**Kick-off: six-axis industrial robot arm for moulding shops**

Our moulding customers still unload many machines by hand. They want a floor-standing six-axis robot arm that reaches into an open mould, takes the parts out and sets them down in a tray. We plan 1,500 a year, each delivered with a gripper for smooth plastic parts.

**Work**
- Payload is 16 kg, centred 150 mm ahead of the tool flange and 120 mm off its axis.
- Customers may add 10 kg on the forearm and 20 kg on the rotating base.
- Reach is 1,611 mm from the vertical axis to the wrist centre.
- The arm must serve every direction round its base, with no dead sector.
- Speed is at least 140°/s on the three main axes, 300°/s on the first two wrist axes and 550°/s on the last.
- Repeatability is ±0.1 mm at the payload.

**Safety**
- The arm must hold its load when power fails.
- Base, shoulder, elbow and wrist bend need mechanical end stops. The base stop must catch the loaded, stretched arm at full speed.

**Site**
- Complete mass is at most 280 kg, so that a workshop forklift can place it.
- Motors, gears and electrical connections must withstand dust and water jets (IP65).
- A fitter must be able to exchange the wrist on site without taking the rest of the arm apart.

**Connections**
- Floor: three M20 studs on a 500 mm circle, and two 20 mm locating pins beside the rear studs.
- Tool: ISO 9409-1-50-7-M6.
- Supply: a separate control cabinet with servo amplifiers on 3 × 400 V and a 24 V supply, a fieldbus, and compressed air at 6 bar. All of it arrives at the back of the base. Bus and air must also be available at the elbow.

Layout, materials, processes and suppliers are open.

---

**What the stretched arm asks of each joint**

1. **Holding torques.** The payload weighs 157 N.
   - Last axis: 157 × 0.12 = 19 N·m.
   - Wrist bend: 157 × √(0.308² + 0.12²) = 52 N·m, or about 56 with the wrist's own weight.
   - Elbow and shoulder: about 234 and 760 N·m with the arm's own weight. Both are estimates still to be tested.
   - The customer's 10 kg, at the front of the elbow deck, adds 98 × 0.92 = 90 N·m at the shoulder.

2. **Reach.** The shoulder stands 260 mm ahead of the vertical axis. The link is 680 mm long and the forearm 670 mm, with a 35 mm offset: 260 + 680 + √(670² + 35²) = 1,611 mm.

**Keeping weight off the far end**

3. **Wrist motors behind the elbow.** Three 3.3 kg motors at the wrist would load the elbow with 98 N × 0.67 m = 66 N·m. Behind the elbow they balance part of the forearm instead. The price is three nested shafts through the forearm. The elbow's input gear has to cross them, which sets the 35 mm offset: 35 − 15 − 16 leaves 4 mm between its seal land and the outer tube.

4. **No counterbalancer.** A 9 N·m motor through 125:1 at 85% gives about 950 N·m, against an estimated 850 N·m at worst. A spring or gas balancer would add mass and take room beside the link.

5. **Light-alloy castings.** The seven large housings are A356. The arm housing holds about 3.3 litres of metal, which is 9 kg in aluminium and 24 kg in iron. The extra 15 kg would cost 100 N·m at the shoulder.

**Stiff main joints, slim wrist joints**

6. **Cycloidal reducers on the three main axes.** A planetary gearbox with 3 arcmin of play would let the wrist centre move 1.4 mm at full reach. The cycloidal units also contain the main bearings.

| Axis | Torque rated / peak, N·m | Motor speed ÷ ratio |
|---|---|---|
| Base, shoulder | 950 / 2,400 | 160 and 158°/s |
| Elbow | 480 / 1,200 | 158°/s |
| Wrist roll, bend | 78 / 195 | 385°/s |
| Last axis | 27 / 69, limited by its gear unit | 624°/s |

7. **Friction carries the joint torque.** Twelve M10 screws hold each large carrier: 12 × 33.7 kN × 0.15 × 0.054 m = 3,280 N·m, against 2,400. The spigot centres the casting and one diamond pin clocks it. Two round pins would fight the spigot.

8. **Strain wave units in the wrist.** They are short, and their cross-roller bearings carry the next link. Toothed belts and mitre gears bring the drive round the corners. Tooth play of 0.12 mm becomes 0.12/22.5/80 × 331 = 0.02 mm at the payload from the bend axis, and 0.04 mm from the two pairs of the last axis. Apart from the two on the motors, the pulleys are pressed onto their shafts, so that reversing torque does not rest on their keys alone.

**More than one turn, with a hard end**

9. **A trailing stop.** The column's lug spans 22° and the nose it meets spans 6°. Against a fixed nose the column could turn only 332°. Here the nose belongs to a block that slides 22° each way before it meets a buffer, so the hard end comes at ±188° and the software limit at ±185°.

10. **The buffer takes the crash.** The loaded arm and its rotor carry an estimated 650 J. A 106 mm polyurethane buffer absorbs this in half its length, with about 26 kN at the end. The track therefore stands on two cast buttresses with dowels.

**Over ninety cores and an air hose across a turning joint**

11. **A rolling loop instead of slip rings.** Motors and resolvers need 36 power and 54 signal conductors, and the fieldbus and air have to cross as well. One cable set loops at 164 mm radius between the base's pedestal and its drum, then climbs the arm in conduits. It has no plugs between the base and the units it feeds.

12. **Closed connection boxes.** Cables enter each box through an M63 gland with a slit insert in the rear console. Service loops of 200 to 225 mm let a box be held off while it stays connected.

13. **A tie for the longest vacuum hose.** Led freely, it would pass within 0.5 mm of the gripper plate's edge and, once rubbed through, drop the part. A tie mount holds it 10 mm above the plate before it turns round the edge.

**Making, at 1,500 a year**

- Large housings: sand cast in A356, solution treated and aged to T6, then machined and painted. Cores form the cable ways and oil rooms.
- Stop track: gravity die cast A356. Connection boxes: pressure die cast A380 with 3 mm walls.
- Shafts: turned 42CrMo4. Lands under lip seals are induction hardened and ground.
- Pulleys: turned and milled 7075, hard anodised.
- Covers, console, cabinet and retaining plates: laser cut, and bent where needed.
- Belt covers: moulded in PA6-GF30.
- Bought: motors with brakes and resolvers, reducers, mitre gears, belts, bearings, seals, buffers, connectors, valves, ejector and suction cups.

**Assembly and service**

1. Anchor the base. Fit the stop track, buffers, trailing stop, keeper and first reducer.
2. Lower the column with its lug. Clamp it and insert the motor.
3. Fit the shoulder reducer, stop block and motor, then the link arm.
4. Build the elbow drive into the arm housing on a bench and bolt the housing to the link.
5. Slide in the long shafts as one set. Fit belts, wrist motors and hatch.
6. Build the wrist on a bench, plug its three keyed sleeves onto the shafts, and tighten eight M6 screws.
7. Fit the gripper and elbow deck. Lay the cable set through the column's hand hole, then close covers and console.
8. Fill the five oil rooms and master the axes.

To exchange a wrist, the works' air is shut off first, since the ejector's hose is under pressure even without current. Then the gripper hoses come off and the eight screws come out. The long shafts stay in the arm.

**Check against the brief**

| Target | Verdict |
|---|---|
| 16 kg payload | To be tested; the estimated holding torque is within the rating on every axis |
| 10 kg on forearm, 20 kg on rotating base | To be tested; estimated holding torque is 850 of 950 N·m at the shoulder, and weight on the column adds none about a vertical axis |
| Reach 1,611 mm | Met |
| Every direction | Met, 370° under control |
| Speeds 140 / 300 / 550°/s | Met by the drives: set to 156 / 330 / 615°/s |
| Repeatability ±0.1 mm | To be tested |
| Load held without power | Met by the arm: brakes hold 20 × 125 = 2,500 N·m at the shoulder, 1,125 at the elbow, 200 on wrist roll and bend, and on the last axis more than its gear unit's peak of 69. To be tested in the gripper: on an outlet that closes without current its ejector would drop the part, so it hangs on the one that is open then, which uses air while the robot is off. How long the works' air then holds a part has to be tested |
| Base stop at full speed | To be tested |
| Stops on shoulder, elbow, wrist bend | Met, 3° to 4° past the limits |
| At most 280 kg | Met: 235 kg of robot + 12 kg of equipment = 247 kg |
| IP65 | To be tested on the whole arm. Through a bare belt hatch a jet would reach the wrist motors' shaft ends, so a rubber gasket lies under it, pressed by six screws. The cabinet on the elbow deck has open corners and grommets wider than their cables, so the node inside is itself an IP65 unit, with its terminals behind cable glands |
| Wrist exchange | Met: eight M6 screws free it, and its sleeves slide off the long shafts |
| Floor, tool, supply | Met: three 22 mm stud holes on a 500 mm circle and two 20 mm pin holes; seven M6 and a 6 mm dowel on a 50 mm circle; power, bus and air at the rear console, bus and air also on the elbow deck |
| Gripper for smooth parts | Not shown: four 30 mm cups pull at most 4 × 707 mm² × 0.1 N/mm² = 283 N, at full vacuum. The cups have to be sized for the heaviest part and the ejector's real vacuum |
| 1,500 a year | Processes chosen for it; not costed |

**Weak spots still open**

- The shoulder, elbow and wrist buffers end a slow overrun only. At full speed the brakes must do it. The 3° to 4° between limit and buffer are too few for that: on wrist bend the payload alone carries 29 J at 330°/s, which the brake's 200 N·m stops in about 8°. The stopping angle has to be worked out for each axis, and the buffers must grow or the limits draw in to suit. Any buffer is renewed after a crash.
- Near the ends of travel the cable loop and conduits bend tighter than is advised for constant flexing. Before release these bends must be widened or cables rated for them chosen, and the cable set needs a life test.
- The T6 treatment still has to be arranged with a heat treater.
- Wrist roll disturbs the two axes beyond it, and wrist bend disturbs the last. The controller has to correct both.

design.py (build123d, millimetres) builds the pieces and their assembly, and ends with product, the parts list, where each made piece names the folder of its shop programs. Its other words: bodies: what moves as one, the first standing still; joins: how the copies of a body hold; joints: a tree, each at 0 in the pose drawn; stops: copies that meet at the end of a range; couples: gears, screws, belts and cables; followers: pushed along until they touch; order: each copy with the way it comes from, and how far; show: about six seconds of the product at work; stands: false if it is held, hung or bolted down; mounted: what a wall, door or bench holds; pushed: stays until it is moved on; yearly: how many are made in a year; spec: the ratings, loads, sizes and flows of such a product; drives: what moves each axis; tools: tool points with their payload; harnesses: wires and cables with their ends, holds and runs, cut to length. Part 1 of 5:

FILE: design.py
"""Six-axis jointed-arm robot for 16 kg and 1,611 mm of reach, with its dress pack and a take-out gripper."""

import functools
import math
from collections import namedtuple

from build123d import *


# ---------------------------------------------------------------- Places and kinds of feature

WAYS = {"+X": (1, 0, 0), "-X": (-1, 0, 0), "+Y": (0, 1, 0), "-Y": (0, -1, 0), "+Z": (0, 0, 1), "-Z": (0, 0, -1)}
ON_FLOOR = (Align.CENTER, Align.CENTER, Align.MIN)
HANGING = (Align.CENTER, Align.CENTER, Align.MAX)
FLIP = Rot(180, 0, 0)


def facing(way, x=0, y=0, z=0):
    """A place whose z axis points that way."""
    return Plane((x, y, z), x_dir=WAYS["+Y" if "X" in way else "+X"], z_dir=WAYS[way]).location


def up(z):
    return Pos(0, 0, z)


def spin(angle):
    return Rot(0, 0, angle)


def polar(radius, angle):
    return radius * math.cos(math.radians(angle)), radius * math.sin(math.radians(angle))


def ring(at, circle, count, first=0):
    """Places spaced evenly on a pitch circle."""
    return [at * Pos(*polar(circle / 2, first + 360 * k / count)) for k in range(count)]


def grid(at, xs, ys):
    return [at * Pos(x, y) for x in xs for y in ys]


def spots(places, d):
    return [(place.position.X, place.position.Y, d) for place in places]


def lifted(places, z):
    return [place * up(z) for place in places]


def steps(z, *lands):
    """The (radius, z) outline of lands (diameter, z at its end) that follow each other from z."""
    points = []
    for d, end in lands:
        points += [(d / 2, z), (d / 2, end)]
        z = end
    return points


Flat = namedtuple("Flat", "at width height corner above")  # a milled face, and how much stands over it
Bore = namedtuple("Bore", "at lands cored sealed", defaults=(None,))  # lands: (diameter, depth); cored: its diameter before machining; sealed: the diameter that a seal enters
Tapped = namedtuple("Tapped", "places size depth through fine", defaults=(False, None))  # fine: its pitch, if not the coarse one
Drilled = namedtuple("Drilled", "places d depth")
Gallery = namedtuple("Gallery", "places d depth")  # an oil way that ends in the drill's point
Reamed = namedtuple("Reamed", "places d depth")
Sunk = namedtuple("Sunk", "places d above")  # a counterbore or spot face whose floor is at the place
Notch = namedtuple("Notch", "places")  # the 90 degree reference notch that a gauge pin drops into
Round = namedtuple("Round", "outer inner", defaults=(None,))  # a turned piece's outlines, z rising

PITCH = {3: 0.5, 4: 0.7, 5: 0.8, 6: 1, 8: 1.25, 10: 1.5, 12: 1.75}
Plug = namedtuple("Plug", "thread pitch length")
OIL_PLUG, WRIST_PLUG = Plug(14, 1.5, 10), Plug(10, 1, 8)  # DIN 906
DOWEL, DOWEL_DEPTH = 10, 12
BAR_PIN, WRIST_PIN, PIN_DEPTH = 4, 6, 6  # the small dowels
SLIP, BAR_SLIP = 0.1, 0.02  # a piece that goes over pressed dowels is cut with a stock oversize reamer
DIAMOND_SHANK, DIAMOND_HEAD = DOWEL + 0.03, DOWEL - 0.04  # s6 and e8
DIAMOND_LAND, DIAMOND_WAIST, DIAMOND_TIP, DIAMOND_TAPER = 2, 7, 8, 3
CLEAR = {3: 3.4, 4: 4.5, 5: 5.5, 6: 6.6, 8: 9, 10: 11, 20: 22}
HEAD = {3: 5.5, 4: 7, 5: 8.5, 6: 10, 8: 13, 10: 16}
SOCKET = {3: 2.5, 4: 3, 5: 4, 6: 5, 8: 6, 10: 8}
LEAD_IN = 0.4  # chamfer on seats and shaft ends
Chamfer = namedtuple("Chamfer", "width length angle")  # angle: of the whole cone
EDGE_BREAK, SEAL_LEAD_IN = Chamfer(LEAD_IN, LEAD_IN, 90), Chamfer(0.75, 1.3, 60)  # a fitted O-ring stands 0.35 proud
RUN_OUT = 3  # pitches drilled beyond a blind thread
STOCK = 3  # on the machined faces of castings
DRAFT, END_DRAFT = 2, 1.1


def disc_face(at, d, above=STOCK):
    return Flat(at, d, d, d / 2, above)


def spigot_tip(d, z, way):
    """The tapered end at z of a spigot that points up (1) or down (-1) into an O-ring; z rising."""
    return [(d / 2, z - way * SEAL_LEAD_IN.length), (d / 2 - SEAL_LEAD_IN.width, z)][::way]


def plug_holes(places, plug, depth, through=False):
    return Tapped(places, plug.thread, depth, through, plug.pitch)


def pitch_of(cut):
    return cut.fine or PITCH[cut.size]


def dowel_holes(places, play=0):
    return Reamed(places, DOWEL + play, DOWEL_DEPTH + 0.5)


def clocking(hub, c):
    """A carrier is centred by its spigot and clocked by one diamond pin, relieved along the radius; its screws carry the torque by friction."""
    return hub * Pos(c.pin_circle / 2, 0)


def pin_holes(places, d):
    return Reamed(places, d, PIN_DEPTH + 0.5)


# Mastering: a probe screwed onto a gauge cartridge presses its pin on the next link, where it finds a notch
# with A2 at -90, A3 at 90 and the other axes at 0 degrees. Sizes
NOTCH, GAUGE_PIN, GAUGE_OFF = 4, 14, 15  # across the notch; from the cartridge's seat to the tip of its pin, and to the notched face
BAR_WIDTH, BAR_HEIGHT, BAR_ENDS = 18, 10, (-9, 55)  # a bar holds the cartridge out over the joint
BAR_SCREW = Pos(41, 0)
BAR_DOWELS, BAR_FEET = grid(BAR_SCREW, (-8, 8), (0,)), grid(BAR_SCREW, (-6, 6), (0,))  # two dowels locate it, on a pad of two cast bosses
BAR_CUTS = [Drilled([BAR_SCREW], CLEAR[5], BAR_HEIGHT), Reamed(BAR_DOWELS, BAR_PIN + BAR_SLIP, BAR_HEIGHT + 1), Tapped([Pos()], 8, BAR_HEIGHT, True)]


def under_bar(bar, places):
    return [bar * place * up(-BAR_HEIGHT) for place in places]


def bar_seat(bar):
    middle = under_bar(bar, [BAR_SCREW])
    return [Flat(*middle, 44, 28, 11, STOCK), Tapped(middle, 5, 11.5), pin_holes(under_bar(bar, BAR_DOWELS), BAR_PIN)]


# ---------------------------------------------------------------- Axes and pose

SHOULDER_X, SHOULDER_Z = 260, 675
LINK_LENGTH = 680
ELBOW_DROP = 35
FOREARM = 670
HAND = 158
POSE = {"A1": 30, "A2": -73, "A3": 66, "A4": -100, "A5": -40, "A6": 0}
LIMITS = {"A1": (-185, 185), "A2": (-155, 35), "A3": (-130, 154), "A4": (-350, 350), "A5": (-130, 130), "A6": (-350, 350)}

BASE = spin(POSE["A1"])
COLUMN = Pos(0, 0, 0)
LINK = Pos(SHOULDER_X, 0, SHOULDER_Z) * Rot(0, POSE["A2"] + 90, 0)
ARM = LINK * up(LINK_LENGTH) * Rot(0, POSE["A3"] - 90, 0) * up(-ELBOW_DROP)  # x is the A4 line
FORK = ARM * Pos(FOREARM, 0, 0) * Rot(POSE["A4"], 0, 0)  # at the wrist centre, y is the A5 line
SWING = FORK * Rot(0, POSE["A5"], 0)
TOOL = SWING * facing("+X", HAND) * spin(POSE["A6"])

# ---------------------------------------------------------------- Bought drives

Motor = namedtuple("Motor", "side length plate pilot circle screw hole shaft reach key plug")
MAIN_MOTOR = Motor(150, 218, 16, 130, 165, 10, 11, 32, 58, 10, 23)  # IEC 60072 flange FF165
ELBOW_MOTOR = Motor(122, 195, 12, 110, 130, 8, 9, 24, 50, 8, 23)  # IEC 60072 flange FF130
WRIST_MOTOR = Motor(82, 182, 9, 70, 90, 5, 5.5, 14, 30, 5, 17)
MOTOR_SLOT = 4  # a wrist motor slides this far on its slotted flange, to take its belt and tension it
MOTOR_SHIFT = {"A4": MOTOR_SLOT, "A5": MOTOR_SLOT, "A6": 0}

# The output face is at z = 0; the case flange lies between front and seat below it.
Cycloid = namedtuple("Cycloid", "flange pilot carrier spigot length front seat circle out_circle screw pinion hub pin_circle pins")  # pins: the angles of dowel holes in the case
BIG = Cycloid(260, 212, 180, 80, 80, 23, 45, 238, 108, 10, 24, 45, 140, (157.5, 202.5))
SMALL = Cycloid(216, 176, 146, 64, 65, 19, 37, 198, 92, 8, 20, 36, 116, (0,))
CASE_SCREWS, CARRIER_SCREWS = 16, 12
SPIGOT_HEIGHT, GEAR_HUB, GEAR_WEB = 5, 6, 15
CLAMP_RING, CLAMP_WIDTH = 5, 20  # a hard ring spreads the carrier screws' load on the casting
CORD, FINE_CORD = 2.5, 1.5  # O-rings
RING_GROOVE, RING_DEPTH = 2, 1.15  # for the fine cord

# Short-cup gear sets (size 32: 110 x 22, size 25: 85 x 17) behind a sealed 8 mm cross-roller ring, housed by the gear maker to the robot maker's order.
Wave = namedtuple("Wave", "flange pilot circle output out_circle out_screw centre cup seat length")
WRIST_WAVE = Wave(112, 96, 104, 88, 53, 5, 40, 81, 23, 30)  # size 32
HAND_WAVE = Wave(92, 76, 84, 68, 44, 4, 30, 63, 18, 25)  # size 25
WAVE_FRONT, WAVE_ROLLERS, WAVE_HUB = 7, 5.5, 12
WAVE_CASE_SCREWS, WAVE_OUT_SCREWS = 12, 8
RATIO = {"A1": 125, "A2": 125, "A3": 125, "A4": 80, "A5": 80, "A6": 50}

BEARINGS = {"6900": (10, 22, 6), "6700": (10, 15, 4), "6304": (20, 52, 15), "6704": (20, 27, 4), "6804": (20, 32, 7), "3806": (30, 42, 10), "6808": (40, 52, 7),
            "6810": (50, 65, 7), "63801": (12, 21, 7)}
JOURNAL = {bore: bore + (0.006 if bore < 20 else 0.01) for bore, _, _ in BEARINGS.values()}  # k5, ground
HOUSING_SEAT = {name: outer - 0.01 for name, (_, outer, _) in BEARINGS.items()}  # N6
MAIN_SEAL, ELBOW_SEAL = (BIG.hub, 65, 8), (30, 40, 7)  # DIN 3760, each on a land that is larger than its pinion's teeth
WRIST_SEALS = {"Spindle": (10, 19, 7), "A4": (32, 40, 5), "A5": (20, 26, 4), "A6": (10, 14, 3)}

# ---------------------------------------------------------------- Base frame

DRUM_R, DRUM_TOP, DRUM_WALL = 208, 414, 11
FOOT_R, FOOT_LOBE, FOOT_CIRCLE = 238, 42, 500
FOOT_UNDER, FOOT_TOP = 50, 72
PEDESTAL_R, PEDESTAL_WALL = 132, 13
FLOOR_UNDER, FLOOR_TOP = 44, 64  # the cable room's floor carries the pedestal's tilting moment
A1_FACE = 405
A1_OUT = up(A1_FACE)
A1_SEAT = A1_OUT * up(-BIG.seat)
SUMP = BIG.length - BIG.seat + 5  # depth of a large reducer's pocket
PAD_X, PAD_Y, PAD_WIDTH, PAD_TOP = -229, 38, 276, 322  # the console's pad round the cable window
WINDOW_Y, WINDOW_Z, WINDOW = 66, 215, (164, 116)
BASE_PAD = facing("-X", PAD_X, 0, WINDOW_Z)
PAD_SCREWS = grid(Pos(), (10, 150), (94,)) + grid(Pos(), (-86, 162), (-76,))  # two over the boxes and two under them, the lower two
CONSOLE_SCREWS = [facing("-X", PAD_X, at.position.X, WINDOW_Z + at.position.Y) for at in PAD_SCREWS]
BASE_PORT = A1_SEAT * spin(105) * facing("+X", DRUM_R + 3, 0, 1 - SUMP)  # A1's oil is pumped in and let out here
FOOT_BOLTS = ring(up(FOOT_TOP - 2), FOOT_CIRCLE, 3)
FOOT_PINS = [spin(side * 120) * Pos(FOOT_CIRCLE / 2 - 5, -side * 35) for side in (1, -1)]  # for the foundation's locating pins, beside the rear bolts
ANCHOR_TOP = 96  # the studs are drawn from the floor up
LOOP_R = 164  # the cable loop between pedestal and drum
BASE_HOLDER = spin(110) * Pos(LOOP_R + 5, 0, FLOOR_TOP + 6)
TRACK_ANGLE, TRACK_R = 37, 238.5
TRACK = spin(TRACK_ANGLE) * up(330)  # the track of A1's trailing stop stands on two buttresses
TRACK_FEET = [spin(angle) * Pos(TRACK_R, 0) for angle in (-21, 21)]  # each has a dowel between two screws
TRACK_SCREWS = [place for foot in TRACK_FEET for place in grid(foot, (0,), (-16, 16))]
A1_GAUGE = spin(152) * Pos(238, 0, 430)
POST_HEIGHT, POST_SPIGOT = 95, 16
NOTCH_POST = A1_GAUGE * up(-GAUGE_OFF - POST_HEIGHT)
POST = Round(steps(-POST_SPIGOT, (DOWEL + 0.04, 0), (20, POST_HEIGHT - 25), (10, POST_HEIGHT)))  # the stop lug passes 3 inside its head
POST_CUTS = [Notch([up(POST_HEIGHT)])]
BUTTRESSES = [up(FOOT_UNDER - TRACK.position.Z) * TRACK * foot * Pos(-7, 0) for foot in TRACK_FEET]
BUTTRESS, BUTTRESS_DRAFT = (74, 66), 1.1
BASE_EARTH = BUTTRESSES[1] * facing("+X", BUTTRESS[0] / 2) * Rot(-BUTTRESS_DRAFT, 0, 0) * Pos(0, 70)  # for the 16 mm2 bonding conductor to the cabinet
BASE_CUTS = [
    *[disc_face(place, 130) for place in ring(facing("-Z"), FOOT_CIRCLE - 30, 3)],
    Reamed([place * FLIP for place in FOOT_PINS], 20, FOOT_TOP + 1),
    disc_face(A1_SEAT, 2 * PEDESTAL_R + 12),
    disc_face(A1_SEAT * up(-SUMP), BIG.pilot - 10),
    Bore(A1_SEAT, [(BIG.pilot, SUMP)], BIG.pilot - 2 * STOCK),
    Tapped(ring(A1_SEAT, BIG.circle, CASE_SCREWS), 10, 21),
    Sunk(FOOT_BOLTS, 44, 14),
    Sunk(lifted(FOOT_PINS, FOOT_TOP - 2), 36, STOCK),
    *[Flat(TRACK * foot * Pos(3.5, 0), 64, 80, 11, STOCK) for foot in TRACK_FEET],
    Tapped([TRACK * place for place in TRACK_SCREWS], 10, 24),
    dowel_holes([TRACK * foot for foot in TRACK_FEET]),
    Sunk([NOTCH_POST], 22, 2),
    Reamed([NOTCH_POST], DOWEL, POST_SPIGOT + 1),
    Flat(BASE_PAD * Pos(PAD_Y, -13), PAD_WIDTH + 50, 202, 25, 6),
    Tapped(CONSOLE_SCREWS, 8, 16),
]
DRAINS = Drilled(ring(facing("-Z", z=FLOOR_UNDER), 2 * LOOP_R, 6, 30), 9, FLOOR_TOP - FLOOR_UNDER)  # of the cable room
BASE_JIG_HOLES = [
    Drilled(FOOT_BOLTS, CLEAR[20], FOOT_TOP),
    Tapped([BASE_HOLDER, BASE_EARTH], 8, 16),
    plug_holes([BASE_PORT], OIL_PLUG, 16),
    Gallery([BASE_PORT], 10, 112),
]

# ---------------------------------------------------------------- Rotating column

SKIRT_R, SKIRT_UNDER, SKIRT_TOP = 248, 421, 436
WELL_R, TOWER_R, SHOULDER_R = 106, 121, 139
LINK_FACE = -95  # y of both reducer outputs
CHEEK_Y = LINK_FACE + BIG.seat
A1_MOTOR_Z, A2_MOTOR_Y = 455, 58
COLUMN_FLOOR = 27  # over the A1 carrier
A1_MOTOR = facing("-Z", z=A1_MOTOR_Z) * spin(180)
A2_OUT = facing("-Y", SHOULDER_X, LINK_FACE, SHOULDER_Z)
A2_MIDDLE = -sum(LIMITS["A2"]) / 2  # the link's mid-travel, up from forward
A2_CASE = A2_OUT * spin(A2_MIDDLE + 180 / CASE_SCREWS)
A2_MOTOR = facing("-Y", SHOULDER_X, A2_MOTOR_Y, SHOULDER_Z) * spin(90)
BACK_LINE = [(-150, 530), (-62, 559), (0, 597), (50, 644), (100, 707)]  # the well's rim, rising to the shoulder
SLOT_R, SLOT_MIDDLE, SLOT_TURN, SLOT_WIDTH = 172, 122, 14, 62  # a hand hole of two legs: the loop is fed in and clamped through it
SLOT_LEG = 2 * SLOT_R * math.tan(math.radians(SLOT_TURN))
SKIRT_SLOT = spin(SLOT_MIDDLE) * up(SKIRT_TOP)
SLOT_LEGS = [spin(side * SLOT_TURN) * Pos(SLOT_R, 0) for side in (1, -1)]
LID_WIDTH, LID_OUT, LID_SHEET = 84, 9, 2  # its cover is in halves, which close round a boot
LID_SCREWS = [SLOT_LEGS[0] * Pos(*spot) for spot in ((43, -40), (43, 20), (27, 73))]
LID_HALVES = [SKIRT_SLOT, SKIRT_SLOT * up(LID_SHEET) * FLIP]
LID_TAPS = [Pos((half * place).position.X, (half * place).position.Y, SKIRT_TOP) for half in LID_HALVES for place in LID_SCREWS]
BOOT, BOOT_HOLE, BOOT_BORE, BOOT_SLOPE, BOOT_COLLAR = Pos(172, 0), (46, 82), 38, 39, 34
SKIRT_HOLDERS = [spin(angle) * Pos(r, 0, SKIRT_TOP) for r, angle in ((209, 267), (161, 252), (170, 184))]
TIE_MOUNT = Pos(40, 225, SKIRT_TOP)
UNDER_HOLDER = spin(72) * facing("-Z", LOOP_R, 0, SKIRT_UNDER + 1)
NOTCH_Y, NOTCH_R = {"A2": -101, "A3": -89.5}, {"A2": 153, "A3": 183}  # the pads on the link's inner face
BAR_Y = {axis: y + GAUGE_OFF - BAR_HEIGHT for axis, y in NOTCH_Y.items()}
A2_BAR = facing("-Y", SHOULDER_X, BAR_Y["A2"], SHOULDER_Z + NOTCH_R["A2"])
A1_LUG = spin(TRACK_ANGLE + 180) * facing("-Z", z=SKIRT_UNDER + 1)  # under the skirt, it drives the trailing stop
A1_LUG_R, A1_LUG_WIDTH, A1_LUG_HALF, A1_LUG_HEIGHT = 221, 18, 11, 22
A1_LUG_SCREWS, A1_LUG_DOWELS = ([spin(side * angle) * Pos(A1_LUG_R, 0) for side in (-1, 1)] for angle in (7.5, 2.5))  # the dowels take the blow
FORKLIFT_HOLES = [facing("-Y", x, CHEEK_Y - STOCK, z) for x, z in ((161, 552), (236, 504), (200, 470))]  # take the fork pocket for transport
SHOULDER_PORTS = [Pos(SHOULDER_X - 40, 8, SHOULDER_Z + 129), facing("+X", SHOULDER_X + 115, 8, SHOULDER_Z - 70)]  # oil in and out
A1_VENT = facing("+Y", 0, BIG.spigot / 2, A1_FACE + 7) * Rot(24, 0, 0) * up(93)  # opened for an oil change
WELL_FLOOR = disc_face(A1_MOTOR * FLIP, 2 * WELL_R - 6)
COLUMN_CUTS = [
    disc_face(A1_OUT * FLIP, 204),
    Bore(A1_OUT * FLIP, [(BIG.spigot, SPIGOT_HEIGHT + 1)], 0),
    Sunk([UNDER_HOLDER], 34, 8),
    Tapped([UNDER_HOLDER], 8, 22, True),
    disc_face(A1_MOTOR * FLIP, 150),
    Bore(A1_MOTOR * FLIP, [(MAIN_MOTOR.pilot, 23), (MAIN_SEAL[1], 31), (50, 44)], 0),
    Tapped(ring(A1_MOTOR * FLIP, MAIN_MOTOR.circle, 4, 45), 10, 20),
    Drilled(ring(A1_OUT * FLIP, BIG.out_circle, CARRIER_SCREWS, 15), CLEAR[10], COLUMN_FLOOR + 1),
    *[Flat(SKIRT_SLOT * leg * Pos(LID_OUT, 0), LID_WIDTH + 2, LID_WIDTH + 2 + SLOT_LEG, LID_WIDTH / 2, 7) for leg in SLOT_LEGS],
    *[Flat(SKIRT_SLOT * leg * up(-22), SLOT_WIDTH, SLOT_WIDTH + SLOT_LEG, SLOT_WIDTH / 2 - 1, 22) for leg in SLOT_LEGS],
    Tapped(LID_TAPS, 5, 20, True),
    Sunk(SKIRT_HOLDERS, 34, 8),
    Sunk([TIE_MOUNT], 20, 6),
    Sunk([A1_GAUGE * Pos(4, 0)], 30, 11),
    Tapped([*SKIRT_HOLDERS, TIE_MOUNT], 8, 22, True),
    Tapped([A1_GAUGE], 8, 13, True),
    Flat(A1_LUG * Pos(A1_LUG_R - 1, 0), 30, 100, 11, STOCK),
    Tapped([A1_LUG * place for place in A1_LUG_SCREWS], 8, 19, True),
    dowel_holes([A1_LUG * place for place in A1_LUG_DOWELS], SLIP),
    dowel_holes([clocking(A1_OUT * FLIP, BIG)]),
    Sunk(SHOULDER_PORTS, 26, 18),
    plug_holes(SHOULDER_PORTS, OIL_PLUG, 26, True),
    disc_face(A2_OUT * up(-BIG.seat), BIG.flange + 6, 14),
    Bore(A2_OUT * up(-BIG.seat), [(BIG.pilot, SUMP)], BIG.pilot - 2 * STOCK),
    Tapped(ring(A2_CASE * up(-BIG.seat), BIG.circle, CASE_SCREWS), 10, 23),
    disc_face(A2_MOTOR * FLIP, 220),
    Bore(A2_MOTOR * FLIP, [(MAIN_MOTOR.pilot, 5), (MAIN_SEAL[1], 13), (50, 18)], 44),
    Tapped(ring(A2_MOTOR * FLIP, MAIN_MOTOR.circle, 4, 45), 10, 17),
    *bar_seat(A2_BAR),
]
COLUMN_JIG_HOLES = [plug_holes([A1_VENT], OIL_PLUG, 20), Gallery([A1_VENT], 8, 95), Tapped(FORKLIFT_HOLES, 10, 16, True)]

# ---------------------------------------------------------------- Link arm

# Rows: along the link, its two edges, its inner and outer face, and how full these are (0 an ellipse, 1 nearly square).
LINK_ROWS = [
    (0, -94, 94, 103, 178, 0.9, 0.5), (110, -90, 90, 103, 213, 0.8, 0.3), (240, -82, 82, 103, 217, 0.7, 0.25), (370, -73, 73, 103, 217, 0.7, 0.25),
    (500, -67, 67, 103, 217, 0.7, 0.3), (590, -71, 71, 103, 213, 0.8, 0.4), (LINK_LENGTH, -80, 80, 103, 192, 0.9, 0.6),
]
LINK_PARTING, LINK_WALL = 122, 12
HUB_FLOOR = 37  # under the heads of the carrier screws
POCKETS = [(0, 66, 80, 42), (LINK_LENGTH, 57, -78, 34)]  # centre, radius, and the tail's reach and radius
LINK_HUBS = [(facing("+Y", 0, LINK_FACE, 0), BIG), (facing("+Y", 0, LINK_FACE, LINK_LENGTH), SMALL)]
LINK_NOTCHES = [facing("+Y", 0, NOTCH_Y["A2"], NOTCH_R["A2"]), facing("+Y", 0, NOTCH_Y["A3"], LINK_LENGTH - NOTCH_R["A3"])]
LINK_HOLDERS = [facing("-Y", 16, -218, z) for z in (175, 505)]
POCKET_HOLDER = facing("-Y", 0, -146, 88)
LINK_CUTS = [
    *[cut for hub, size in LINK_HUBS for cut in (
        disc_face(hub, size.carrier + 14, BIG.front + 1),
        Bore(hub, [(size.spigot, SPIGOT_HEIGHT + 1)], 0),
        Drilled(ring(hub, size.out_circle, CARRIER_SCREWS, 15), CLEAR[size.screw], HUB_FLOOR + 2),
        dowel_holes([clocking(hub, size)]),
        disc_face(hub * FLIP * up(HUB_FLOOR), size.out_circle + CLAMP_WIDTH + 1))],
    Sunk(LINK_NOTCHES, 20, STOCK),
    Notch(LINK_NOTCHES),
    Sunk(LINK_HOLDERS, 44, STOCK),
    Tapped(LINK_HOLDERS, 8, 18, True),
    Sunk([POCKET_HOLDER], 34, STOCK),
    Tapped([POCKET_HOLDER], 8, 14),
]

# ---------------------------------------------------------------- Arm housing

MOTOR_PITCH = 87.5
REAR_X, REAR_STEP = -150, 20
A4_PAD = Flat(facing("-X", REAR_X + REAR_STEP, 0, -100), 160, 114, 25, REAR_STEP + STOCK)
ARM_FRONT, COLLAR_R = 385, 78
# Rows: along the forearm, bottom and top, far and near side, and how full these are.
ARM_ROWS = [
    (REAR_X - STOCK, -136, 133, -47, 47, 1, 1), (-100, -137, 131, -50, 49, 1, 1), (-40, -134, 127, -55, 51, 0.9, 0.9), (40, -119, 120, -59, 53, 0.7, 0.7),
    (120, -101, 100, -62, 56, 0.4, 0.4), (200, -86, 80, -65, 63, 0.15, 0.15), (290, -72, 69, -67, 67, 0, 0), (375, -68, 68, -68, 68, 0, 0),
]
ARM_WALL, REAR_WALL = 8, 12
A3_OUT = facing("-Y", 0, LINK_FACE, ELBOW_DROP)
A3_FREE = sum(LIMITS["A3"]) / 2  # middle of the arc that the link never reaches, up from forward
A3_CASE = A3_OUT * spin(A3_FREE + 180 / CASE_SCREWS)
A3_MOTOR = facing("-Y", 0, 70, ELBOW_DROP) * spin(-90)
A3_SUMP = SMALL.length - SMALL.seat + 2
A3_SEAL_Z, A3_LAND_END, A3_GEAR_END = 88, 97, 112  # from the motor's flange
A3_SEAL_SEAT = A3_MOTOR * up(A3_SEAL_Z) * FLIP  # open to the motor's side, from where the seal is renewed
A3_LAND = [*steps(ELBOW_MOTOR.reach + GEAR_HUB, (ELBOW_SEAL[0], A3_LAND_END)), (ELBOW_SEAL[0] / 2 - 1.3, A3_LAND_END + 3)]  # its cone opens the lip
WRIST_MOTORS = {"A4": facing("+X", REAR_X + REAR_STEP, 0, -MOTOR_PITCH), "A5": facing("+X", REAR_X, 0, MOTOR_PITCH), "A6": facing("+X", REAR_X)}
REAR_BEARING_X = -93  # the rear face of the long shafts' bearing, clear of the elbow's oil room
REAR_SEAT = facing("-X", REAR_BEARING_X)
RETAINER, RETAINER_SCREWS = (48, 67), ring(Pos(), 60.5, 3)
HATCH = facing("+Y", -120, 54, 17)  # the motor belts are laid on and gauged through this window
HATCH_SIZE, HATCH_WINDOW, HATCH_SCREWS = (54, 118), (30, 90), grid(Pos(), (-20, 20), (-52, 0, 52))
ARM_NOSE = facing("+X", ARM_FRONT)
WRIST_SPIGOT, WRIST_CIRCLE = 116, 140
WRIST_DOWEL = Pos(0, WRIST_CIRCLE / 2)  # clocks the wrist, and with it A4's notch, on the arm
DECK_Z, HOLDER_PAD_Z = 148, 88
DECK_POSTS = (-112, 110)
DECK_SCREWS = grid(up(DECK_Z), DECK_POSTS, (-8, 14))
ARM_HOLDERS = [Pos(x, 12, HOLDER_PAD_Z) for x in (165, 225)]
SIDE_HOLDER = facing("+Y", -112, 60, 102) * spin(90)
A3_BAR = facing("-Y", 0, BAR_Y["A3"], ELBOW_DROP - NOTCH_R["A3"]) * spin(90)
ARM_PORT = A3_OUT * spin(A3_FREE + 360 / CASE_SCREWS) * facing("+X", 128, 0, 1 - SMALL.length)  # turned up to fill and down to drain
ARM_CUTS = [
    disc_face(A3_OUT * up(-SMALL.seat), SMALL.flange + 10),
    disc_face(A3_OUT * up(-SMALL.seat - A3_SUMP), SMALL.pilot - 10),
    Bore(A3_OUT * up(-SMALL.seat), [(SMALL.pilot, A3_SUMP)], SMALL.pilot - 2 * STOCK),
    Tapped(ring(A3_CASE * up(-SMALL.seat), SMALL.circle, CASE_SCREWS), 8, 17.5),
    *bar_seat(A3_BAR),
    disc_face(A3_MOTOR * FLIP, 176, 9),
    Bore(A3_MOTOR * FLIP, [(ELBOW_MOTOR.pilot, 6)], ELBOW_MOTOR.pilot - 2 * STOCK),
    Tapped(ring(A3_MOTOR * FLIP, ELBOW_MOTOR.circle, 4, 45), 8, 16),
    disc_face(A3_SEAL_SEAT, ELBOW_SEAL[1] + 12),
    Bore(A3_SEAL_SEAT, [ELBOW_SEAL[1:], (ELBOW_SEAL[0] + 4, 11)], 0, ELBOW_SEAL[1]),
    Flat(facing("-X", REAR_X, 0, 45), 130, 220, 25, STOCK),
    A4_PAD,
    *[Bore(at * FLIP, [(WRIST_MOTOR.pilot + MOTOR_SHIFT[axis], REAR_WALL + 1)], WRIST_MOTOR.pilot - 2 * STOCK) for axis, at in WRIST_MOTORS.items()],
    Tapped([place for at in WRIST_MOTORS.values() for place in ring(at * FLIP, WRIST_MOTOR.circle, 4, 45)], 5, REAR_WALL + 3),
    Flat(HATCH, *[side + 10 for side in HATCH_SIZE], 11, STOCK),
    Flat(HATCH * up(-16), *HATCH_WINDOW, 11, 16),
    Tapped([HATCH * place for place in HATCH_SCREWS], 4, 7.5),
    disc_face(ARM_NOSE, 2 * COLLAR_R + 12),
    Bore(ARM_NOSE, [(WRIST_SPIGOT, 6)], WRIST_SPIGOT - 2 * STOCK),
    Tapped(ring(ARM_NOSE, WRIST_CIRCLE, 8, 22.5), 6, 13),
    pin_holes([ARM_NOSE * WRIST_DOWEL], WRIST_PIN),
    *[Flat(Pos(x, 5, DECK_Z), 50, 130, 25, STOCK) for x in DECK_POSTS],
    Sunk(ARM_HOLDERS, 44, 8),
    Tapped(DECK_SCREWS, 8, 16),
    Tapped(ARM_HOLDERS, 8, 24, True),
]
REAR_SEAT_CUTS = [disc_face(REAR_SEAT, RETAINER[1] + 1, 16), Bore(REAR_SEAT, [(BEARINGS["6808"][1] + 0.01, BEARINGS["6808"][2]), (44, 12)], 42)]
TOOLING = Drilled([facing("-Y", x, -60, z) for x, z in ((-45, -116), (45, -101), (DECK_POSTS[1], 122))], 9, 120)  # through solid pillars, for the fixture's bolts
COLLAR_FLATS = 149  # for the jaws
ARM_JIG_HOLES = [Tapped([REAR_SEAT * place for place in RETAINER_SCREWS], 3, 7), Tapped([SIDE_HOLDER], 8, 11), plug_holes([ARM_PORT], OIL_PLUG, 34), Gallery([ARM_PORT], 12.5, 54)]

# ---------------------------------------------------------------- Wrist castings

FORK_ROOT = -171
FORK_GAP, FORK_SIDE, FORK_THROAT = 48, 60, -70
CROSS_X = -105  # the cross shafts
A4_OUT = facing("-X", FORK_ROOT - WRIST_WAVE.seat)  # in the fork's frame
A5_OUT = facing("-Y", 0, -FORK_GAP)
A6_OUT = facing("+X", HAND - 16)
WEB_Z = FOREARM + FORK_ROOT - WRIST_WAVE.seat - ARM_FRONT  # the A4 flexspline's seat in the wrist housing
WEB, WAVE_SPIGOT = 18, 6
HUB_SPIGOT = WRIST_WAVE.centre - 0.04
NECK_R = 61  # it ends short of the A4 unit's ring of screw heads
WRIST_HOUSING = Round(
    [*steps(-5, (WRIST_SPIGOT - 0.1, 0), (2 * COLLAR_R, 24)), (76.5, 28), (73.5, 30), (67, 46), (63, 58), (NECK_R, 72), (NECK_R, WEB_Z), (HUB_SPIGOT / 2, WEB_Z),
     *spigot_tip(HUB_SPIGOT, WEB_Z + WAVE_SPIGOT, 1)],
    [(51, -5), (51, 20), (48, WEB_Z - WEB), *steps(WEB_Z - WEB, (HOUSING_SEAT["3806"], WEB_Z - 8), (WRIST_SEALS["A4"][1], WEB_Z - 2), (34, WEB_Z + WAVE_SPIGOT))])
WRIST_HOUSING_SCREWS = ring(up(14), WRIST_CIRCLE, 8, 22.5)
A4_NOTCH = 4  # back from the neck's end
A4_BAR = Pos(A4_OUT.position.X - A4_NOTCH, 0, NECK_R + GAUGE_OFF)  # in the fork's frame
WRIST_HOUSING_CUTS = [
    Sunk(WRIST_HOUSING_SCREWS, 11, 42),
    Drilled(ring(up(WEB_Z), WRIST_WAVE.out_circle, WAVE_OUT_SCREWS, 22.5), CLEAR[5], WEB),
    Notch([facing("+Y", 0, NECK_R, WEB_Z - A4_NOTCH)]),
    pin_holes([WRIST_DOWEL * FLIP], WRIST_PIN),
]
WRIST_HOUSING_JIG_HOLES = [Drilled(WRIST_HOUSING_SCREWS, CLEAR[6], 14)]

# Rows: along the fork, its two edges, its two sides, and how full these are.
FORK_ROWS = [
    (FORK_ROOT - STOCK, -60, 60, -60, 60, 0, 0), (-160, -60, 60, -66, 66, 0.15, 0.15), (-135, -58, 58, -71, 71, 0.55, 0.55),
    (-100, -55, 55, -72, 72, 0.85, 0.85), (-50, -52, 52, -72, 72, 1, 1), (0, -51, 51, -72, 72, 1, 1),
]
FORK_SIDES = {"A5": facing("-Y", 0, -FORK_SIDE), "A6": facing("+Y", 0, FORK_SIDE)}
COVER_R, COVER_HEIGHT, COVER_WALL, GASKET = 46, 19, 2.5, 1.5
COVER_SCREWS = [(39, 0), (CROSS_X - 39, 0), *[(x, y) for x in (-26, CROSS_X + 26) for y in (-39, 39)]]
CARTRIDGE_D, CARTRIDGE_FLANGE, CARTRIDGE_CIRCLE, SLEEVE_FLANGE = 50, 66, 58, 64
BELT_PITCH, BELT_WIDTH, BELT_BACK = 5, 9, 1.6  # 5M profile
REAR_D, SIDE_D = 49.8, 37.1  # pulleys of 32 and 24 teeth
ROLLER = Pos(CROSS_X / 2, SIDE_D / 2 + BELT_BACK + BEARINGS["63801"][1] / 2)  # swings in on its eccentric to tension a wrist belt
ROLLER_THROW = 3.5
A5_GAUGE = facing("-Y", 0, -FORK_SIDE, 60)  # in an ear of the cheek
A5_OVERRUN = 6  # degrees of room beyond the limits: the nose meets a buffer half way
A5_BUFFERS = [Pos(-123, 0, 48), facing("-Z", -123, 0, -48)]
A5_BUFFER, A5_BUFFER_SCREWS = (22, 54), grid(Pos(), (-4,), (-18, 18))
FORK_PORTS = [Pos(CROSS_X, 28, 39), facing("-Z", CROSS_X, 28, -39)]  # oil in and out, for the A4 unit and both mitre pairs in the neck
LOOSE_DEPTH, FLOAT_ROOM = 9, 1.5  # the loose bearing of A5 in its cheek, and the room behind it for its wave spring
FORK_CUTS = [
    disc_face(A4_OUT * up(-WRIST_WAVE.seat), 142),
    Bore(A4_OUT * up(-WRIST_WAVE.seat), [(WRIST_WAVE.pilot, 7), (BEARINGS["6304"][1], 22), (48.5, 60)], 42, WRIST_WAVE.pilot),
    Tapped(ring(A4_OUT * up(-WRIST_WAVE.seat), WRIST_WAVE.circle, WAVE_CASE_SCREWS, 15), 4, 10.5),
    *[cut for side in FORK_SIDES.values() for cut in (
        Flat(side * Pos(-40, 0), 226, 144, 60, 15),
        Bore(side * Pos(CROSS_X, 0), [(CARTRIDGE_FLANGE + 1, 4), (CARTRIDGE_D, 26), (49, FORK_SIDE + 1)], 42, CARTRIDGE_D),
        Tapped(ring(side * Pos(CROSS_X, 0, -4), CARTRIDGE_CIRCLE, 4), 4, 10),
        Tapped([side * ROLLER * Pos(0, -ROLLER_THROW)], 3, 8.5),
        Tapped([side * Pos(*spot) for spot in COVER_SCREWS], 4, 8))],
    Bore(FORK_SIDES["A5"], [(SLEEVE_FLANGE + 1, 6), (WRIST_WAVE.centre, 16)], 0),
    Drilled(ring(A5_OUT * up(6), WRIST_WAVE.out_circle, WAVE_OUT_SCREWS, 22.5), CLEAR[5], 10),
    Bore(FORK_SIDES["A6"], [(BEARINGS["6810"][1] + 0.01, LOOSE_DEPTH + FLOAT_ROOM), (59, 16)], 0),
    *[Flat(at, A5_BUFFER[0] + 1, A5_BUFFER[1] + 1, 11, 12) for at in A5_BUFFERS],
    Tapped([at * place for at in A5_BUFFERS for place in A5_BUFFER_SCREWS], 4, 8.5),
    *bar_seat(A4_BAR),
    Tapped([A5_GAUGE], 8, FORK_SIDE - FORK_GAP + STOCK, True),
    Sunk(FORK_PORTS, 13, 16),
    plug_holes(FORK_PORTS, WRIST_PLUG, 16, True),
]

SWING_HALF, NOSE_R, NOSE_HEAD_R = FORK_SIDE - GAUGE_OFF, 39, 47
NOSE_FLARE = (100, 110)
SWING_CROWN = [(63, -SWING_HALF - STOCK), (65.5, 0), (42, SWING_HALF + STOCK)]  # radius and y
NOSE_SEAT_X, NOSE_CIRCLE = 62, 45
QUILL_D, TRUNNION_CIRCLE = 30, 40
TOOL_RIM, TOOL_NOTCH_Z = 86, -12
A6_BAR = facing("-Y", HAND + TOOL_NOTCH_Z, -TOOL_RIM / 2 - GAUGE_OFF) * spin(180)
NOSE_HOLDER = facing("+Y", 108, NOSE_HEAD_R + 1) * spin(-90)
SWING_PORTS = [facing("-Z", 0, 0, -SWING_CROWN[1][0]), Pos(84, 0, NOSE_R)]  # oil in and out, for the A5 and A6 units and the mitre pair between them
SWING_CUTS = [
    disc_face(facing("-Y", 0, -SWING_HALF), 136),
    Notch([A5_GAUGE * up(-GAUGE_OFF)]),
    Bore(facing("-Y", 0, -SWING_HALF), [(WRIST_WAVE.flange + 1, 20), (WRIST_WAVE.pilot, 27.5), (36, 67)], 26, WRIST_WAVE.pilot),
    Tapped(ring(A5_OUT * up(-WRIST_WAVE.seat), WRIST_WAVE.circle, WAVE_CASE_SCREWS, 15), 4, 10.5),
    disc_face(facing("+Y", 0, SWING_HALF), 100, 10),
    Bore(facing("+Y", 0, SWING_HALF), [(QUILL_D, 24)], 26, QUILL_D),
    Tapped(ring(facing("+Y", 0, SWING_HALF), TRUNNION_CIRCLE, 6), 4, 11),
    disc_face(A6_OUT * up(-HAND_WAVE.seat), 106),
    Bore(A6_OUT * up(-HAND_WAVE.seat), [(HAND_WAVE.pilot, 8), (58, 62), (QUILL_D, 115)], 26, HAND_WAVE.pilot),
    Tapped(ring(A6_OUT * up(-HAND_WAVE.seat), HAND_WAVE.circle, WAVE_CASE_SCREWS, 15), 4, 10.5),
    *bar_seat(A6_BAR),
    Sunk([NOSE_HOLDER], 28, STOCK),
    Tapped([NOSE_HOLDER], 8, 10),
]
SWING_JIG_HOLES = [Tapped(ring(facing("+X", NOSE_SEAT_X), NOSE_CIRCLE, 4, 45), 4, 8), plug_holes(SWING_PORTS, WRIST_PLUG, 12), Gallery(SWING_PORTS[:1], 6, 50)]

# ---------------------------------------------------------------- Wrist drive train, all of it
# Two closed rooms hold the gears in oil (ISO VG 150): the fork's neck with the A4 unit, and the swing housing with the A5 and A6 units.
# The bearings inside them are open; every shaft leaves through a lip seal, and the belts and the sealed bearings beyond run dry.
# The wrist is a unit with three short input shafts: with its eight screws out, its keyed sleeves slide off the long shafts, which stay in the arm.

# Mitre gears and their shafts are measured from the apex of the pitch cones.
Mitre = namedtuple("Mitre", "teeth face front back hub bore")
MODULE, BACKLASH = 1.5, 0.12
SMALL_MITRE, LARGE_MITRE, HOLLOW_MITRE = Mitre(18, 5, 11, 23, 17, 10), Mitre(30, 7, 19, 33, 26, 10), Mitre(30, 7, 19, 44, 30, 20)
APEX_X = FOREARM + CROSS_X
LINE = FORK * facing("-X", CROSS_X)  # the three long shafts
A5_CROSS = FORK * facing("-Y", CROSS_X) * spin(180 / LARGE_MITRE.teeth)
A6_CROSS = FORK * facing("+Y", CROSS_X) * spin(180 / SMALL_MITRE.teeth)
A5_INPUT = FORK * facing("-Y")
A6_MIDDLE = SWING * facing("+Y") * spin(180 / SMALL_MITRE.teeth)
A6_INPUT = SWING * facing("+X")

KEYS = {10: (3, 8), 20: (5, 10), 30: (5, 10)}  # by shaft: width and length; the tubes' thin walls take a low key
KEY_HEIGHT, KEY_SEAT, KEYWAY = 3, 1.8, 1.4
CLIPS = {10: (9.6, 1, 13.6), 30: (29, 1.5, 33.6)}  # by shaft: groove, thickness and outside; the larger has no lugs, as it turns inside a ring of washers
CARTRIDGE_Z, QUILL_Z, PULLEY_END = 35, 25, FORK_SIDE + 14
SPINDLE_END, QUILL_END = PULLEY_END + 2.5, NOSE_SEAT_X + 6
A4_SEAT, A5_SEAT, A6_SEAT = APEX_X + 64, APEX_X + 80, APEX_X + 105
A5_PULLEY_Z = A5_SEAT + BEARINGS["6804"][2]
REAR_Z = APEX_X - REAR_BEARING_X
A4_FACE = CROSS_X - A4_OUT.position.X
A4_HUB, A5_HUB, A6_HUB = (64, 75), (22, 32.5), (114.5, 125)  # where each wave generator sits on its shaft
HUB_WEB = 3  # a screw draws this floor of the A5 and A6 generators onto the shaft's end
STUB_END = {"A4": 131, "A5": 155, "A6": 171}  # each hollow input shaft carries the seal and second bearing of the next in its end
STUB_SEAL, STUB_BEARING = 10, 4.5
PLUG_IN = {"A4": (206, 222), "A5": (189, 204), "A6": (172, 185.5)}  # where each long shaft lies in its sleeve
END_FLOAT = 0.5  # in the sleeves; the arm grows with heat
STEADY_Z, STEADY_LENGTH = 424, 12  # a bush at mid-span keeps the inner shaft from whirling
HUB_PLAY = 0.02  # of a keyed hub that slides on
TIGHT_BORE = {10: 9.98, 20: 19.96, 30: 29.96}  # of a pressed hub: its grip carries the reversing torque, and the key only backs it up
GEAR_SEAT = 10.04  # ground, where a small mitre gear is pressed onto a belt's shaft
PLUG_PLAY = 0.04  # in bore and keyway (DIN 6885 D10) of a sleeve that plugs on


def grooved(d, z, before=None):
    """Lands of a shaft, by default a journal, up to and through a circlip groove that begins at z."""
    return (before or JOURNAL[d], z), (CLIPS[d][0], z + CLIPS[d][1] + 0.1)


def gear_shaft(gear, *lands):
    return Round(steps(gear.front - 2.5, *grooved(10, gear.front - 1.1, 10), *lands))


def ringed(d, z):
    """Lands of a spigot up to and through an O-ring's groove that begins at z."""
    return (d - 0.03, z), (d - 2 * RING_DEPTH, z + RING_GROOVE)


def stub_bore(z, d, axis, inner, bearing_name):
    end = STUB_END[axis]
    return steps(z, (d, end - STUB_SEAL), (WRIST_SEALS[inner][1], end - STUB_BEARING), (HOUSING_SEAT[bearing_name], end))


def spindle_bore(z):
    """A bearing at each end, and the lip seal behind the inner one."""
    return steps(z, (BEARING_SEAT, z + 6), (WRIST_SEALS["Spindle"][1], z + SEAL_BACK), (16, FORK_SIDE - 6), (BEARING_SEAT, FORK_SIDE))


Shaft = namedtuple("Shaft", "size keys")  # keys: (shaft diameter, z)

SHAFTS = {
    "A4 drive tube": Shaft(Round(steps(PLUG_IN["A4"][0], (30, PLUG_IN["A4"][1] + END_FLOAT), (32, A4_SEAT), (JOURNAL[30], A5_SEAT - 2)), steps(PLUG_IN["A4"][0], (24, A5_SEAT - 2))),
                           [(30, sum(PLUG_IN["A4"]) / 2), (30, A4_SEAT + 7)]),
    "A5 drive tube": Shaft(Round(steps(PLUG_IN["A5"][0], (20, PLUG_IN["A5"][1] + END_FLOAT), (22, A5_SEAT), (JOURNAL[20], A6_SEAT)), steps(PLUG_IN["A5"][0], (14, A6_SEAT))),
                           [(20, sum(PLUG_IN["A5"]) / 2), (20, (A5_PULLEY_Z + A6_SEAT) / 2)]),
    "A6 drive shaft": Shaft(Round(steps(PLUG_IN["A6"][0], (10, PLUG_IN["A6"][1] + END_FLOAT), (12, A6_SEAT), (10, A6_SEAT + 13))), [(10, sum(PLUG_IN["A6"]) / 2), (10, A6_SEAT + 6.5)]),
    "A5 cross shaft": Shaft(gear_shaft(LARGE_MITRE, (JOURNAL[10], LARGE_MITRE.back), (13, CARTRIDGE_Z), *grooved(10, PULLEY_END), (10, SPINDLE_END)), [(10, 26), (10, PULLEY_END - 7)]),
    "A6 cross shaft": Shaft(gear_shaft(SMALL_MITRE, (GEAR_SEAT, SMALL_MITRE.back), (13, CARTRIDGE_Z), *grooved(10, PULLEY_END), (10, SPINDLE_END)), [(10, 17), (10, PULLEY_END - 7)]),
    "A6 middle shaft": Shaft(gear_shaft(SMALL_MITRE, (GEAR_SEAT, SMALL_MITRE.back), (13, QUILL_Z), *grooved(10, PULLEY_END), (10, SPINDLE_END)), [(10, 17), (10, PULLEY_END - 7)]),
    "A6 input shaft": Shaft(gear_shaft(SMALL_MITRE, (10, SMALL_MITRE.back), (13, QUILL_Z), *grooved(10, QUILL_END), (10, A6_HUB[1])), [(10, 17), (10, A6_HUB[1] - 5.5)]),
    "A5 input shaft": Shaft(Round(steps(A5_HUB[0], (10, CARTRIDGE_Z - 2), (13, CARTRIDGE_Z), *grooved(10, PULLEY_END), (10, SPINDLE_END))), [(10, A5_HUB[0] + 5.5), (10, PULLEY_END - 7)]),
    "A4 input shaft": Shaft(Round(steps(60, *grooved(30, A4_HUB[0] - 1.6, 30), (30, A4_HUB[1]), (WRIST_SEALS["A4"][0], A4_FACE + 8), *grooved(30, A4_FACE + WEB), (30, STUB_END["A4"])),
                                  stub_bore(60, 24, "A4", "A5", "6704")), [(30, sum(A4_HUB) / 2), (30, STUB_END["A4"] - 16.5)]),
    "A5 pinion shaft": Shaft(Round(steps(31, (JOURNAL[20], 59), (22, STUB_END["A4"] - 13), (JOURNAL[20], STUB_END["A5"])), stub_bore(31, 13, "A5", "A6", "6700")), [(20, 38), (20, STUB_END["A5"] - 16.5)]),
    "A6 pinion shaft": Shaft(gear_shaft(SMALL_MITRE, (JOURNAL[10], 29), (12, STUB_END["A5"] - 12), (JOURNAL[10], STUB_END["A6"])), [(10, 17), (10, STUB_END["A6"] - 7)]),
}
GENERATOR_SCREWS = {"A5 input shaft": facing("-Z", z=A5_HUB[0]), "A6 input shaft": up(A6_HUB[1])}
# A screw in the shaft's end draws a wrist pulley on, so that the bearings take none of the force.
PULLEY_SHAFTS = dict.fromkeys(["A5 cross shaft", "A6 cross shaft", "A5 input shaft", "A6 middle shaft"], up(SPINDLE_END))
SHAFT_TAPS = {name: [Tapped([ends[name]], 4, 8.5) for ends in (GENERATOR_SCREWS, PULLEY_SHAFTS) if name in ends] for name in SHAFTS}
# Under each lip seal the shaft is induction hardened, then plunge ground without lead.
SealLand = namedtuple("SealLand", "seal back")  # back: the z of the seal's dry side
SEAL_BACK, LAND_HARDNESS, LAND_SKIN = 14, 56, 0.7
SEAL_LANDS = {"A4 input shaft": SealLand(WRIST_SEALS["A4"], A4_FACE + 2 + WRIST_SEALS["A4"][2]),
              **{f"{axis} pinion shaft": SealLand(WRIST_SEALS[axis], STUB_END[outer] - STUB_SEAL + WRIST_SEALS[axis][2]) for axis, outer in (("A5", "A4"), ("A6", "A5"))},
              **{name: SealLand(WRIST_SEALS["Spindle"], (QUILL_Z if name == "A6 middle shaft" else CARTRIDGE_Z) + SEAL_BACK) for name in PULLEY_SHAFTS}}
Muff = namedtuple("Muff", "shaft nose outside start end")
MUFFS = {"A4 coupling sleeve": Muff(30, 34, 36, A4_FACE + WEB + CLIPS[30][1], PLUG_IN["A4"][1]), "A5 coupling sleeve": Muff(20, 22.2, 27, STUB_END["A4"] - 0.5, PLUG_IN["A5"][1]),
         "A6 coupling sleeve": Muff(10, 11.6, 17, STUB_END["A5"] - 0.5, PLUG_IN["A6"][1])}
BEARING_SEAT = HOUSING_SEAT["6900"]
CARTRIDGE_RING, TRUNNION_RING = FORK_SIDE - 10, SWING_HALF - 5
CARTRIDGE = Round(steps(CARTRIDGE_Z, *ringed(CARTRIDGE_D, CARTRIDGE_RING), (CARTRIDGE_D - 0.03, FORK_SIDE - 4), (CARTRIDGE_FLANGE, FORK_SIDE)), spindle_bore(CARTRIDGE_Z))
CARTRIDGE_CUTS = [Drilled(ring(up(FORK_SIDE), CARTRIDGE_CIRCLE, 4), CLEAR[4], 4)]
TRUNNION = Round(steps(QUILL_Z, *ringed(QUILL_D, TRUNNION_RING), (QUILL_D - 0.03, SWING_HALF), (JOURNAL[50], FORK_SIDE - 2), (54, FORK_SIDE - 1.4), (63, FORK_SIDE)), spindle_bore(QUILL_Z))
TRUNNION_SCREWS = ring(up(FORK_SIDE - 4.5), TRUNNION_CIRCLE, 6)
TRUNNION_CUTS = [Sunk(TRUNNION_SCREWS, 7.5, 4.5), Drilled(TRUNNION_SCREWS, CLEAR[4], FORK_SIDE - SWING_HALF - 4.5)]
QUILL = Round(steps(QUILL_Z, (QUILL_D - 0.03, NOSE_SEAT_X), (56, QUILL_END)), steps(QUILL_Z, (BEARING_SEAT, QUILL_Z + 6), (19, NOSE_SEAT_X), (BEARING_SEAT, QUILL_END)))
QUILL_CUTS = [Drilled(ring(up(QUILL_END), NOSE_CIRCLE, 4, 45), CLEAR[4], 6)]
SLEEVE_TOP = FORK_GAP + 8.5  # its flange lies under the heads of the A5 output screws
SLEEVE = Round(spigot_tip(HUB_SPIGOT, CARTRIDGE_Z, -1) + steps(CARTRIDGE_Z, (HUB_SPIGOT, FORK_SIDE - 6), (SLEEVE_FLANGE, SLEEVE_TOP), (WRIST_WAVE.centre, FORK_SIDE))[1:], spindle_bore(CARTRIDGE_Z))
SLEEVE_CUTS = [Drilled(ring(up(SLEEVE_TOP), WRIST_WAVE.out_circle, WAVE_OUT_SCREWS, 22.5), CLEAR[5], 2.5)]
ROLLER_TOP, TENSIONER_TOP = 10.5, 12.5
TENSIONER = Round(steps(0, (JOURNAL[12], ROLLER_TOP), (14, TENSIONER_TOP)))
TENSIONER_SCREW = Pos(0, -ROLLER_THROW, TENSIONER_TOP)
TENSIONER_CUTS = [Drilled([TENSIONER_SCREW, Pos(0, 3, TENSIONER_TOP)], CLEAR[3], TENSIONER_TOP)]  # a pin in the second hole turns it

Pulley = namedtuple("Pulley", "size teeth start key")  # 5M profile; key: width and depth
TOOTH_FACE, GROOVE, GROOVE_DEPTH = 11, 3.2, 2.2
PULLEYS = {
    "Motor pulley": Pulley(Round(steps(4, (26, 14.5), (56, 16.5), (REAR_D, 27.5), (26, 30.5)), steps(4, (14, 30.5))), 32, 16.5, (5, 2.3)),
    "A4 tube pulley": Pulley(Round(steps(0, (37, 23), (JOURNAL[40], REAR_Z - A4_SEAT), (43.5, 37.5), (54, 39.5), (REAR_D, 50.5)), steps(0, (TIGHT_BORE[30], A5_SEAT - A4_SEAT), (31.98, 23), (34, 50.5))), 32, 39.5, (5, KEYWAY)),
    "A5 tube pulley": Pulley(Round(steps(0, (23.5, 1), (33, 34.5), (54, 36.5), (REAR_D, 47.5)), steps(0, (TIGHT_BORE[20], A6_SEAT - A5_PULLEY_Z), (29, 47.5))), 32, 36.5, (5, KEYWAY)),
    "Wrist pulley": Pulley(Round(steps(0, (12.4, 1), (42, 2), (SIDE_D, 13), (12.4, 14)), steps(0, (TIGHT_BORE[10], 14))), 24, 2, (3, KEYWAY)),
}

# ---------------------------------------------------------------- Tool flange and gripper

TOOL_CIRCLE, TOOL_PILOT, TOOL_BORE = 50, 63, 31.5  # ISO 9409-1-50-7-M6
TOOL_SPIGOT, TOOL_BACK = HAND_WAVE.centre - 0.03, -16 - WAVE_SPIGOT
TOOL_FLANGE = Round(spigot_tip(TOOL_SPIGOT, TOOL_BACK, -1) + steps(TOOL_BACK, (TOOL_SPIGOT, -16), (TOOL_RIM, -8), (TOOL_PILOT, 0))[1:], [(0, TOOL_BACK), (0, -6), *steps(-6, (TOOL_BORE, 0))])
TOOL_HOLES = ring(Pos(), TOOL_CIRCLE, 8)
TOOL_FLANGE_SCREWS = ring(up(-6), HAND_WAVE.out_circle, WAVE_OUT_SCREWS, 22.5)
TOOL_FLANGE_CUTS = [Sunk(TOOL_FLANGE_SCREWS, 7.5, 6), Drilled(TOOL_FLANGE_SCREWS, CLEAR[4], 10), Tapped(TOOL_HOLES[1:], 6, 9), Reamed(TOOL_HOLES[:1], 6, 7),
                    Notch([facing("-X", -TOOL_RIM / 2, 0, TOOL_NOTCH_Z)])]
STANDOFF, GRIP_PLATE = 40, 8
ADAPTER = Round(steps(-5, (TOOL_BORE - 0.03, 0), (TOOL_PILOT, STANDOFF)), steps(-5, (24, STANDOFF)))
ADAPTER_CUTS = [Drilled([place * FLIP for place in TOOL_HOLES[1::2]], CLEAR[6], STANDOFF), Reamed([TOOL_HOLES[0] * FLIP], 6 + SLIP, 7)]
GRIPPER = TOOL * up(STANDOFF) * spin(180)
CUPS = grid(up(GRIP_PLATE), (-56, 56), (-27, 27))
EJECTOR = Pos(-100, 0, GRIP_PLATE) * spin(90)
EJECTOR_SCREWS = grid(EJECTOR, (0,), (-20, 20))
HOSE_MOUNT = Pos(34, -33, GRIP_PLATE) * spin(-90)  # its tie holds a vacuum hose clear of the plate's edge
Plate = namedtuple("Plate", "x0 x1 y0 y1 corner thickness holes tapped")
GRIPPER_PLATE = Plate(-130, 76, -42, 42, 12, GRIP_PLATE, [Drilled(lifted(TOOL_HOLES[1::2], GRIP_PLATE), CLEAR[6], GRIP_PLATE)],
                      [Tapped([*CUPS, HOSE_MOUNT], 8, GRIP_PLATE, True), Tapped(EJECTOR_SCREWS, 5, GRIP_PLATE, True)])

# ---------------------------------------------------------------- End stops

# A doweled block on the reducer's ring has a polyurethane buffer (width, height, length) at each end, which is renewed after a crash.
# half: the angle from the block's middle to a buffer's; lug: from there on to the link as it touches; screws: the case screws that the block shares.
Stop = namedtuple("Stop", "reducer outer height floor half lug buffer screws")
A2_STOP, A3_STOP = Stop(BIG, 140, 28, 15, 63, 18, (33, 27, 40), (6, 7, 8, 9)), Stop(SMALL, 124, 24, 16, 23, 12, (30, 23, 16), (-1, 0))
LUG_WIDTH, LUG_CLEAR, BUFFER_STUD = 30, 2, 8


def stop_middle(stop):
    """In the frame of the reducer's case."""
    return up(-stop.reducer.front) * spin(sum(stop.screws) / len(stop.screws) * 360 / CASE_SCREWS)


def case_screws(c):
    """Their heads are sunk in the flange."""
    return ring(up(-c.front - c.screw - 0.5), c.circle, CASE_SCREWS)


def case_dowels(c):
    return [Pos(*polar(c.circle / 2, angle - 180 / CASE_SCREWS), -c.front) for angle in c.pins]


def stop_screws(stop):
    holes = ring(up(stop.floor - stop.reducer.front), stop.reducer.circle, CASE_SCREWS)
    return [stop_middle(stop).inverse() * holes[k] for k in stop.screws]


def stop_buffers(stop):
    width, height, length = stop.buffer
    return [spin(side * stop.half) * facing(way, stop.outer - width / 2, -side * length / 2, stop.height - height / 2) for side, way in ((-1, "-Y"), (1, "+Y"))]


# A1 turns more than once round: the column's lug pushes a trailing stop by its nose along a curved track, under a keeper, until it meets a buffer.
TRACK_EDGES, TRACK_HEIGHT, TRACK_FLOOR, TRACK_GRIP, TRACK_END = (213, 276), 67, 25, 14, 24
CHANNEL, CHANNEL_CORNER, TRAILER_PLAY = 39, 10.5, 0.3
TRAILER_HALF, TRAILER_TRAVEL = 22.5, 22  # degrees from its middle to a buffer's as they touch, and to each side
TRACK_SWEEP, TRACK_CAST = TRAILER_HALF + TRAILER_TRAVEL, TRACK_HEIGHT + STOCK
TRACK_RIMS = ((206, 246, 70), (240, 280, TRACK_SWEEP))  # faced under the lug and under the keeper: radii, and degrees to each side
TRAILER_HEIGHT = TRACK_HEIGHT - TRACK_FLOOR - TRAILER_PLAY
TRAILER_NOSE_R, TRAILER_NOSE_HALF, TRAILER_NOSE_TOP = 246, 3, 58
A1_BUFFER, A1_BUFFER_R, A1_BUFFER_THREAD = (32, 41, 106), 228, 13
A1_BUFFER_HALF = A1_BUFFER[2] / 2
TRACK_BAYS = {side: spin(side * TRACK_SWEEP) * Pos(A1_BUFFER_R, side * A1_BUFFER_HALF, TRACK_FLOOR) for side in (-1, 1)}  # at the foot of each end wall
BAY_LENGTH, BAY_SILL = A1_BUFFER[2] + 4, 18
TRACK_BUFFERS = [bay * facing(way, z=A1_BUFFER[1] / 2 + 0.5) for bay, way in zip(TRACK_BAYS.values(), ("+Y", "-Y"))]
TRACK_BUFFER_SCREWS = [at * up(-TRACK_END) * FLIP for at in TRACK_BUFFERS]
KEEPER_EDGES, KEEPER_HALF, KEEPER_SHEET = (TRAILER_NOSE_R + 3, TRACK_EDGES[1]), 30, 8
KEEPER_SCREWS = [spin(7.5 * (k - 3.5)) * Pos(266, 0) for k in range(8)]
TRACK_TOOLING = Drilled([bay * Pos(27, side * TRACK_END / 2, TRACK_CAST - TRACK_FLOOR) for side, bay in TRACK_BAYS.items()], 9, TRACK_CAST + STOCK)  # hold it for milling
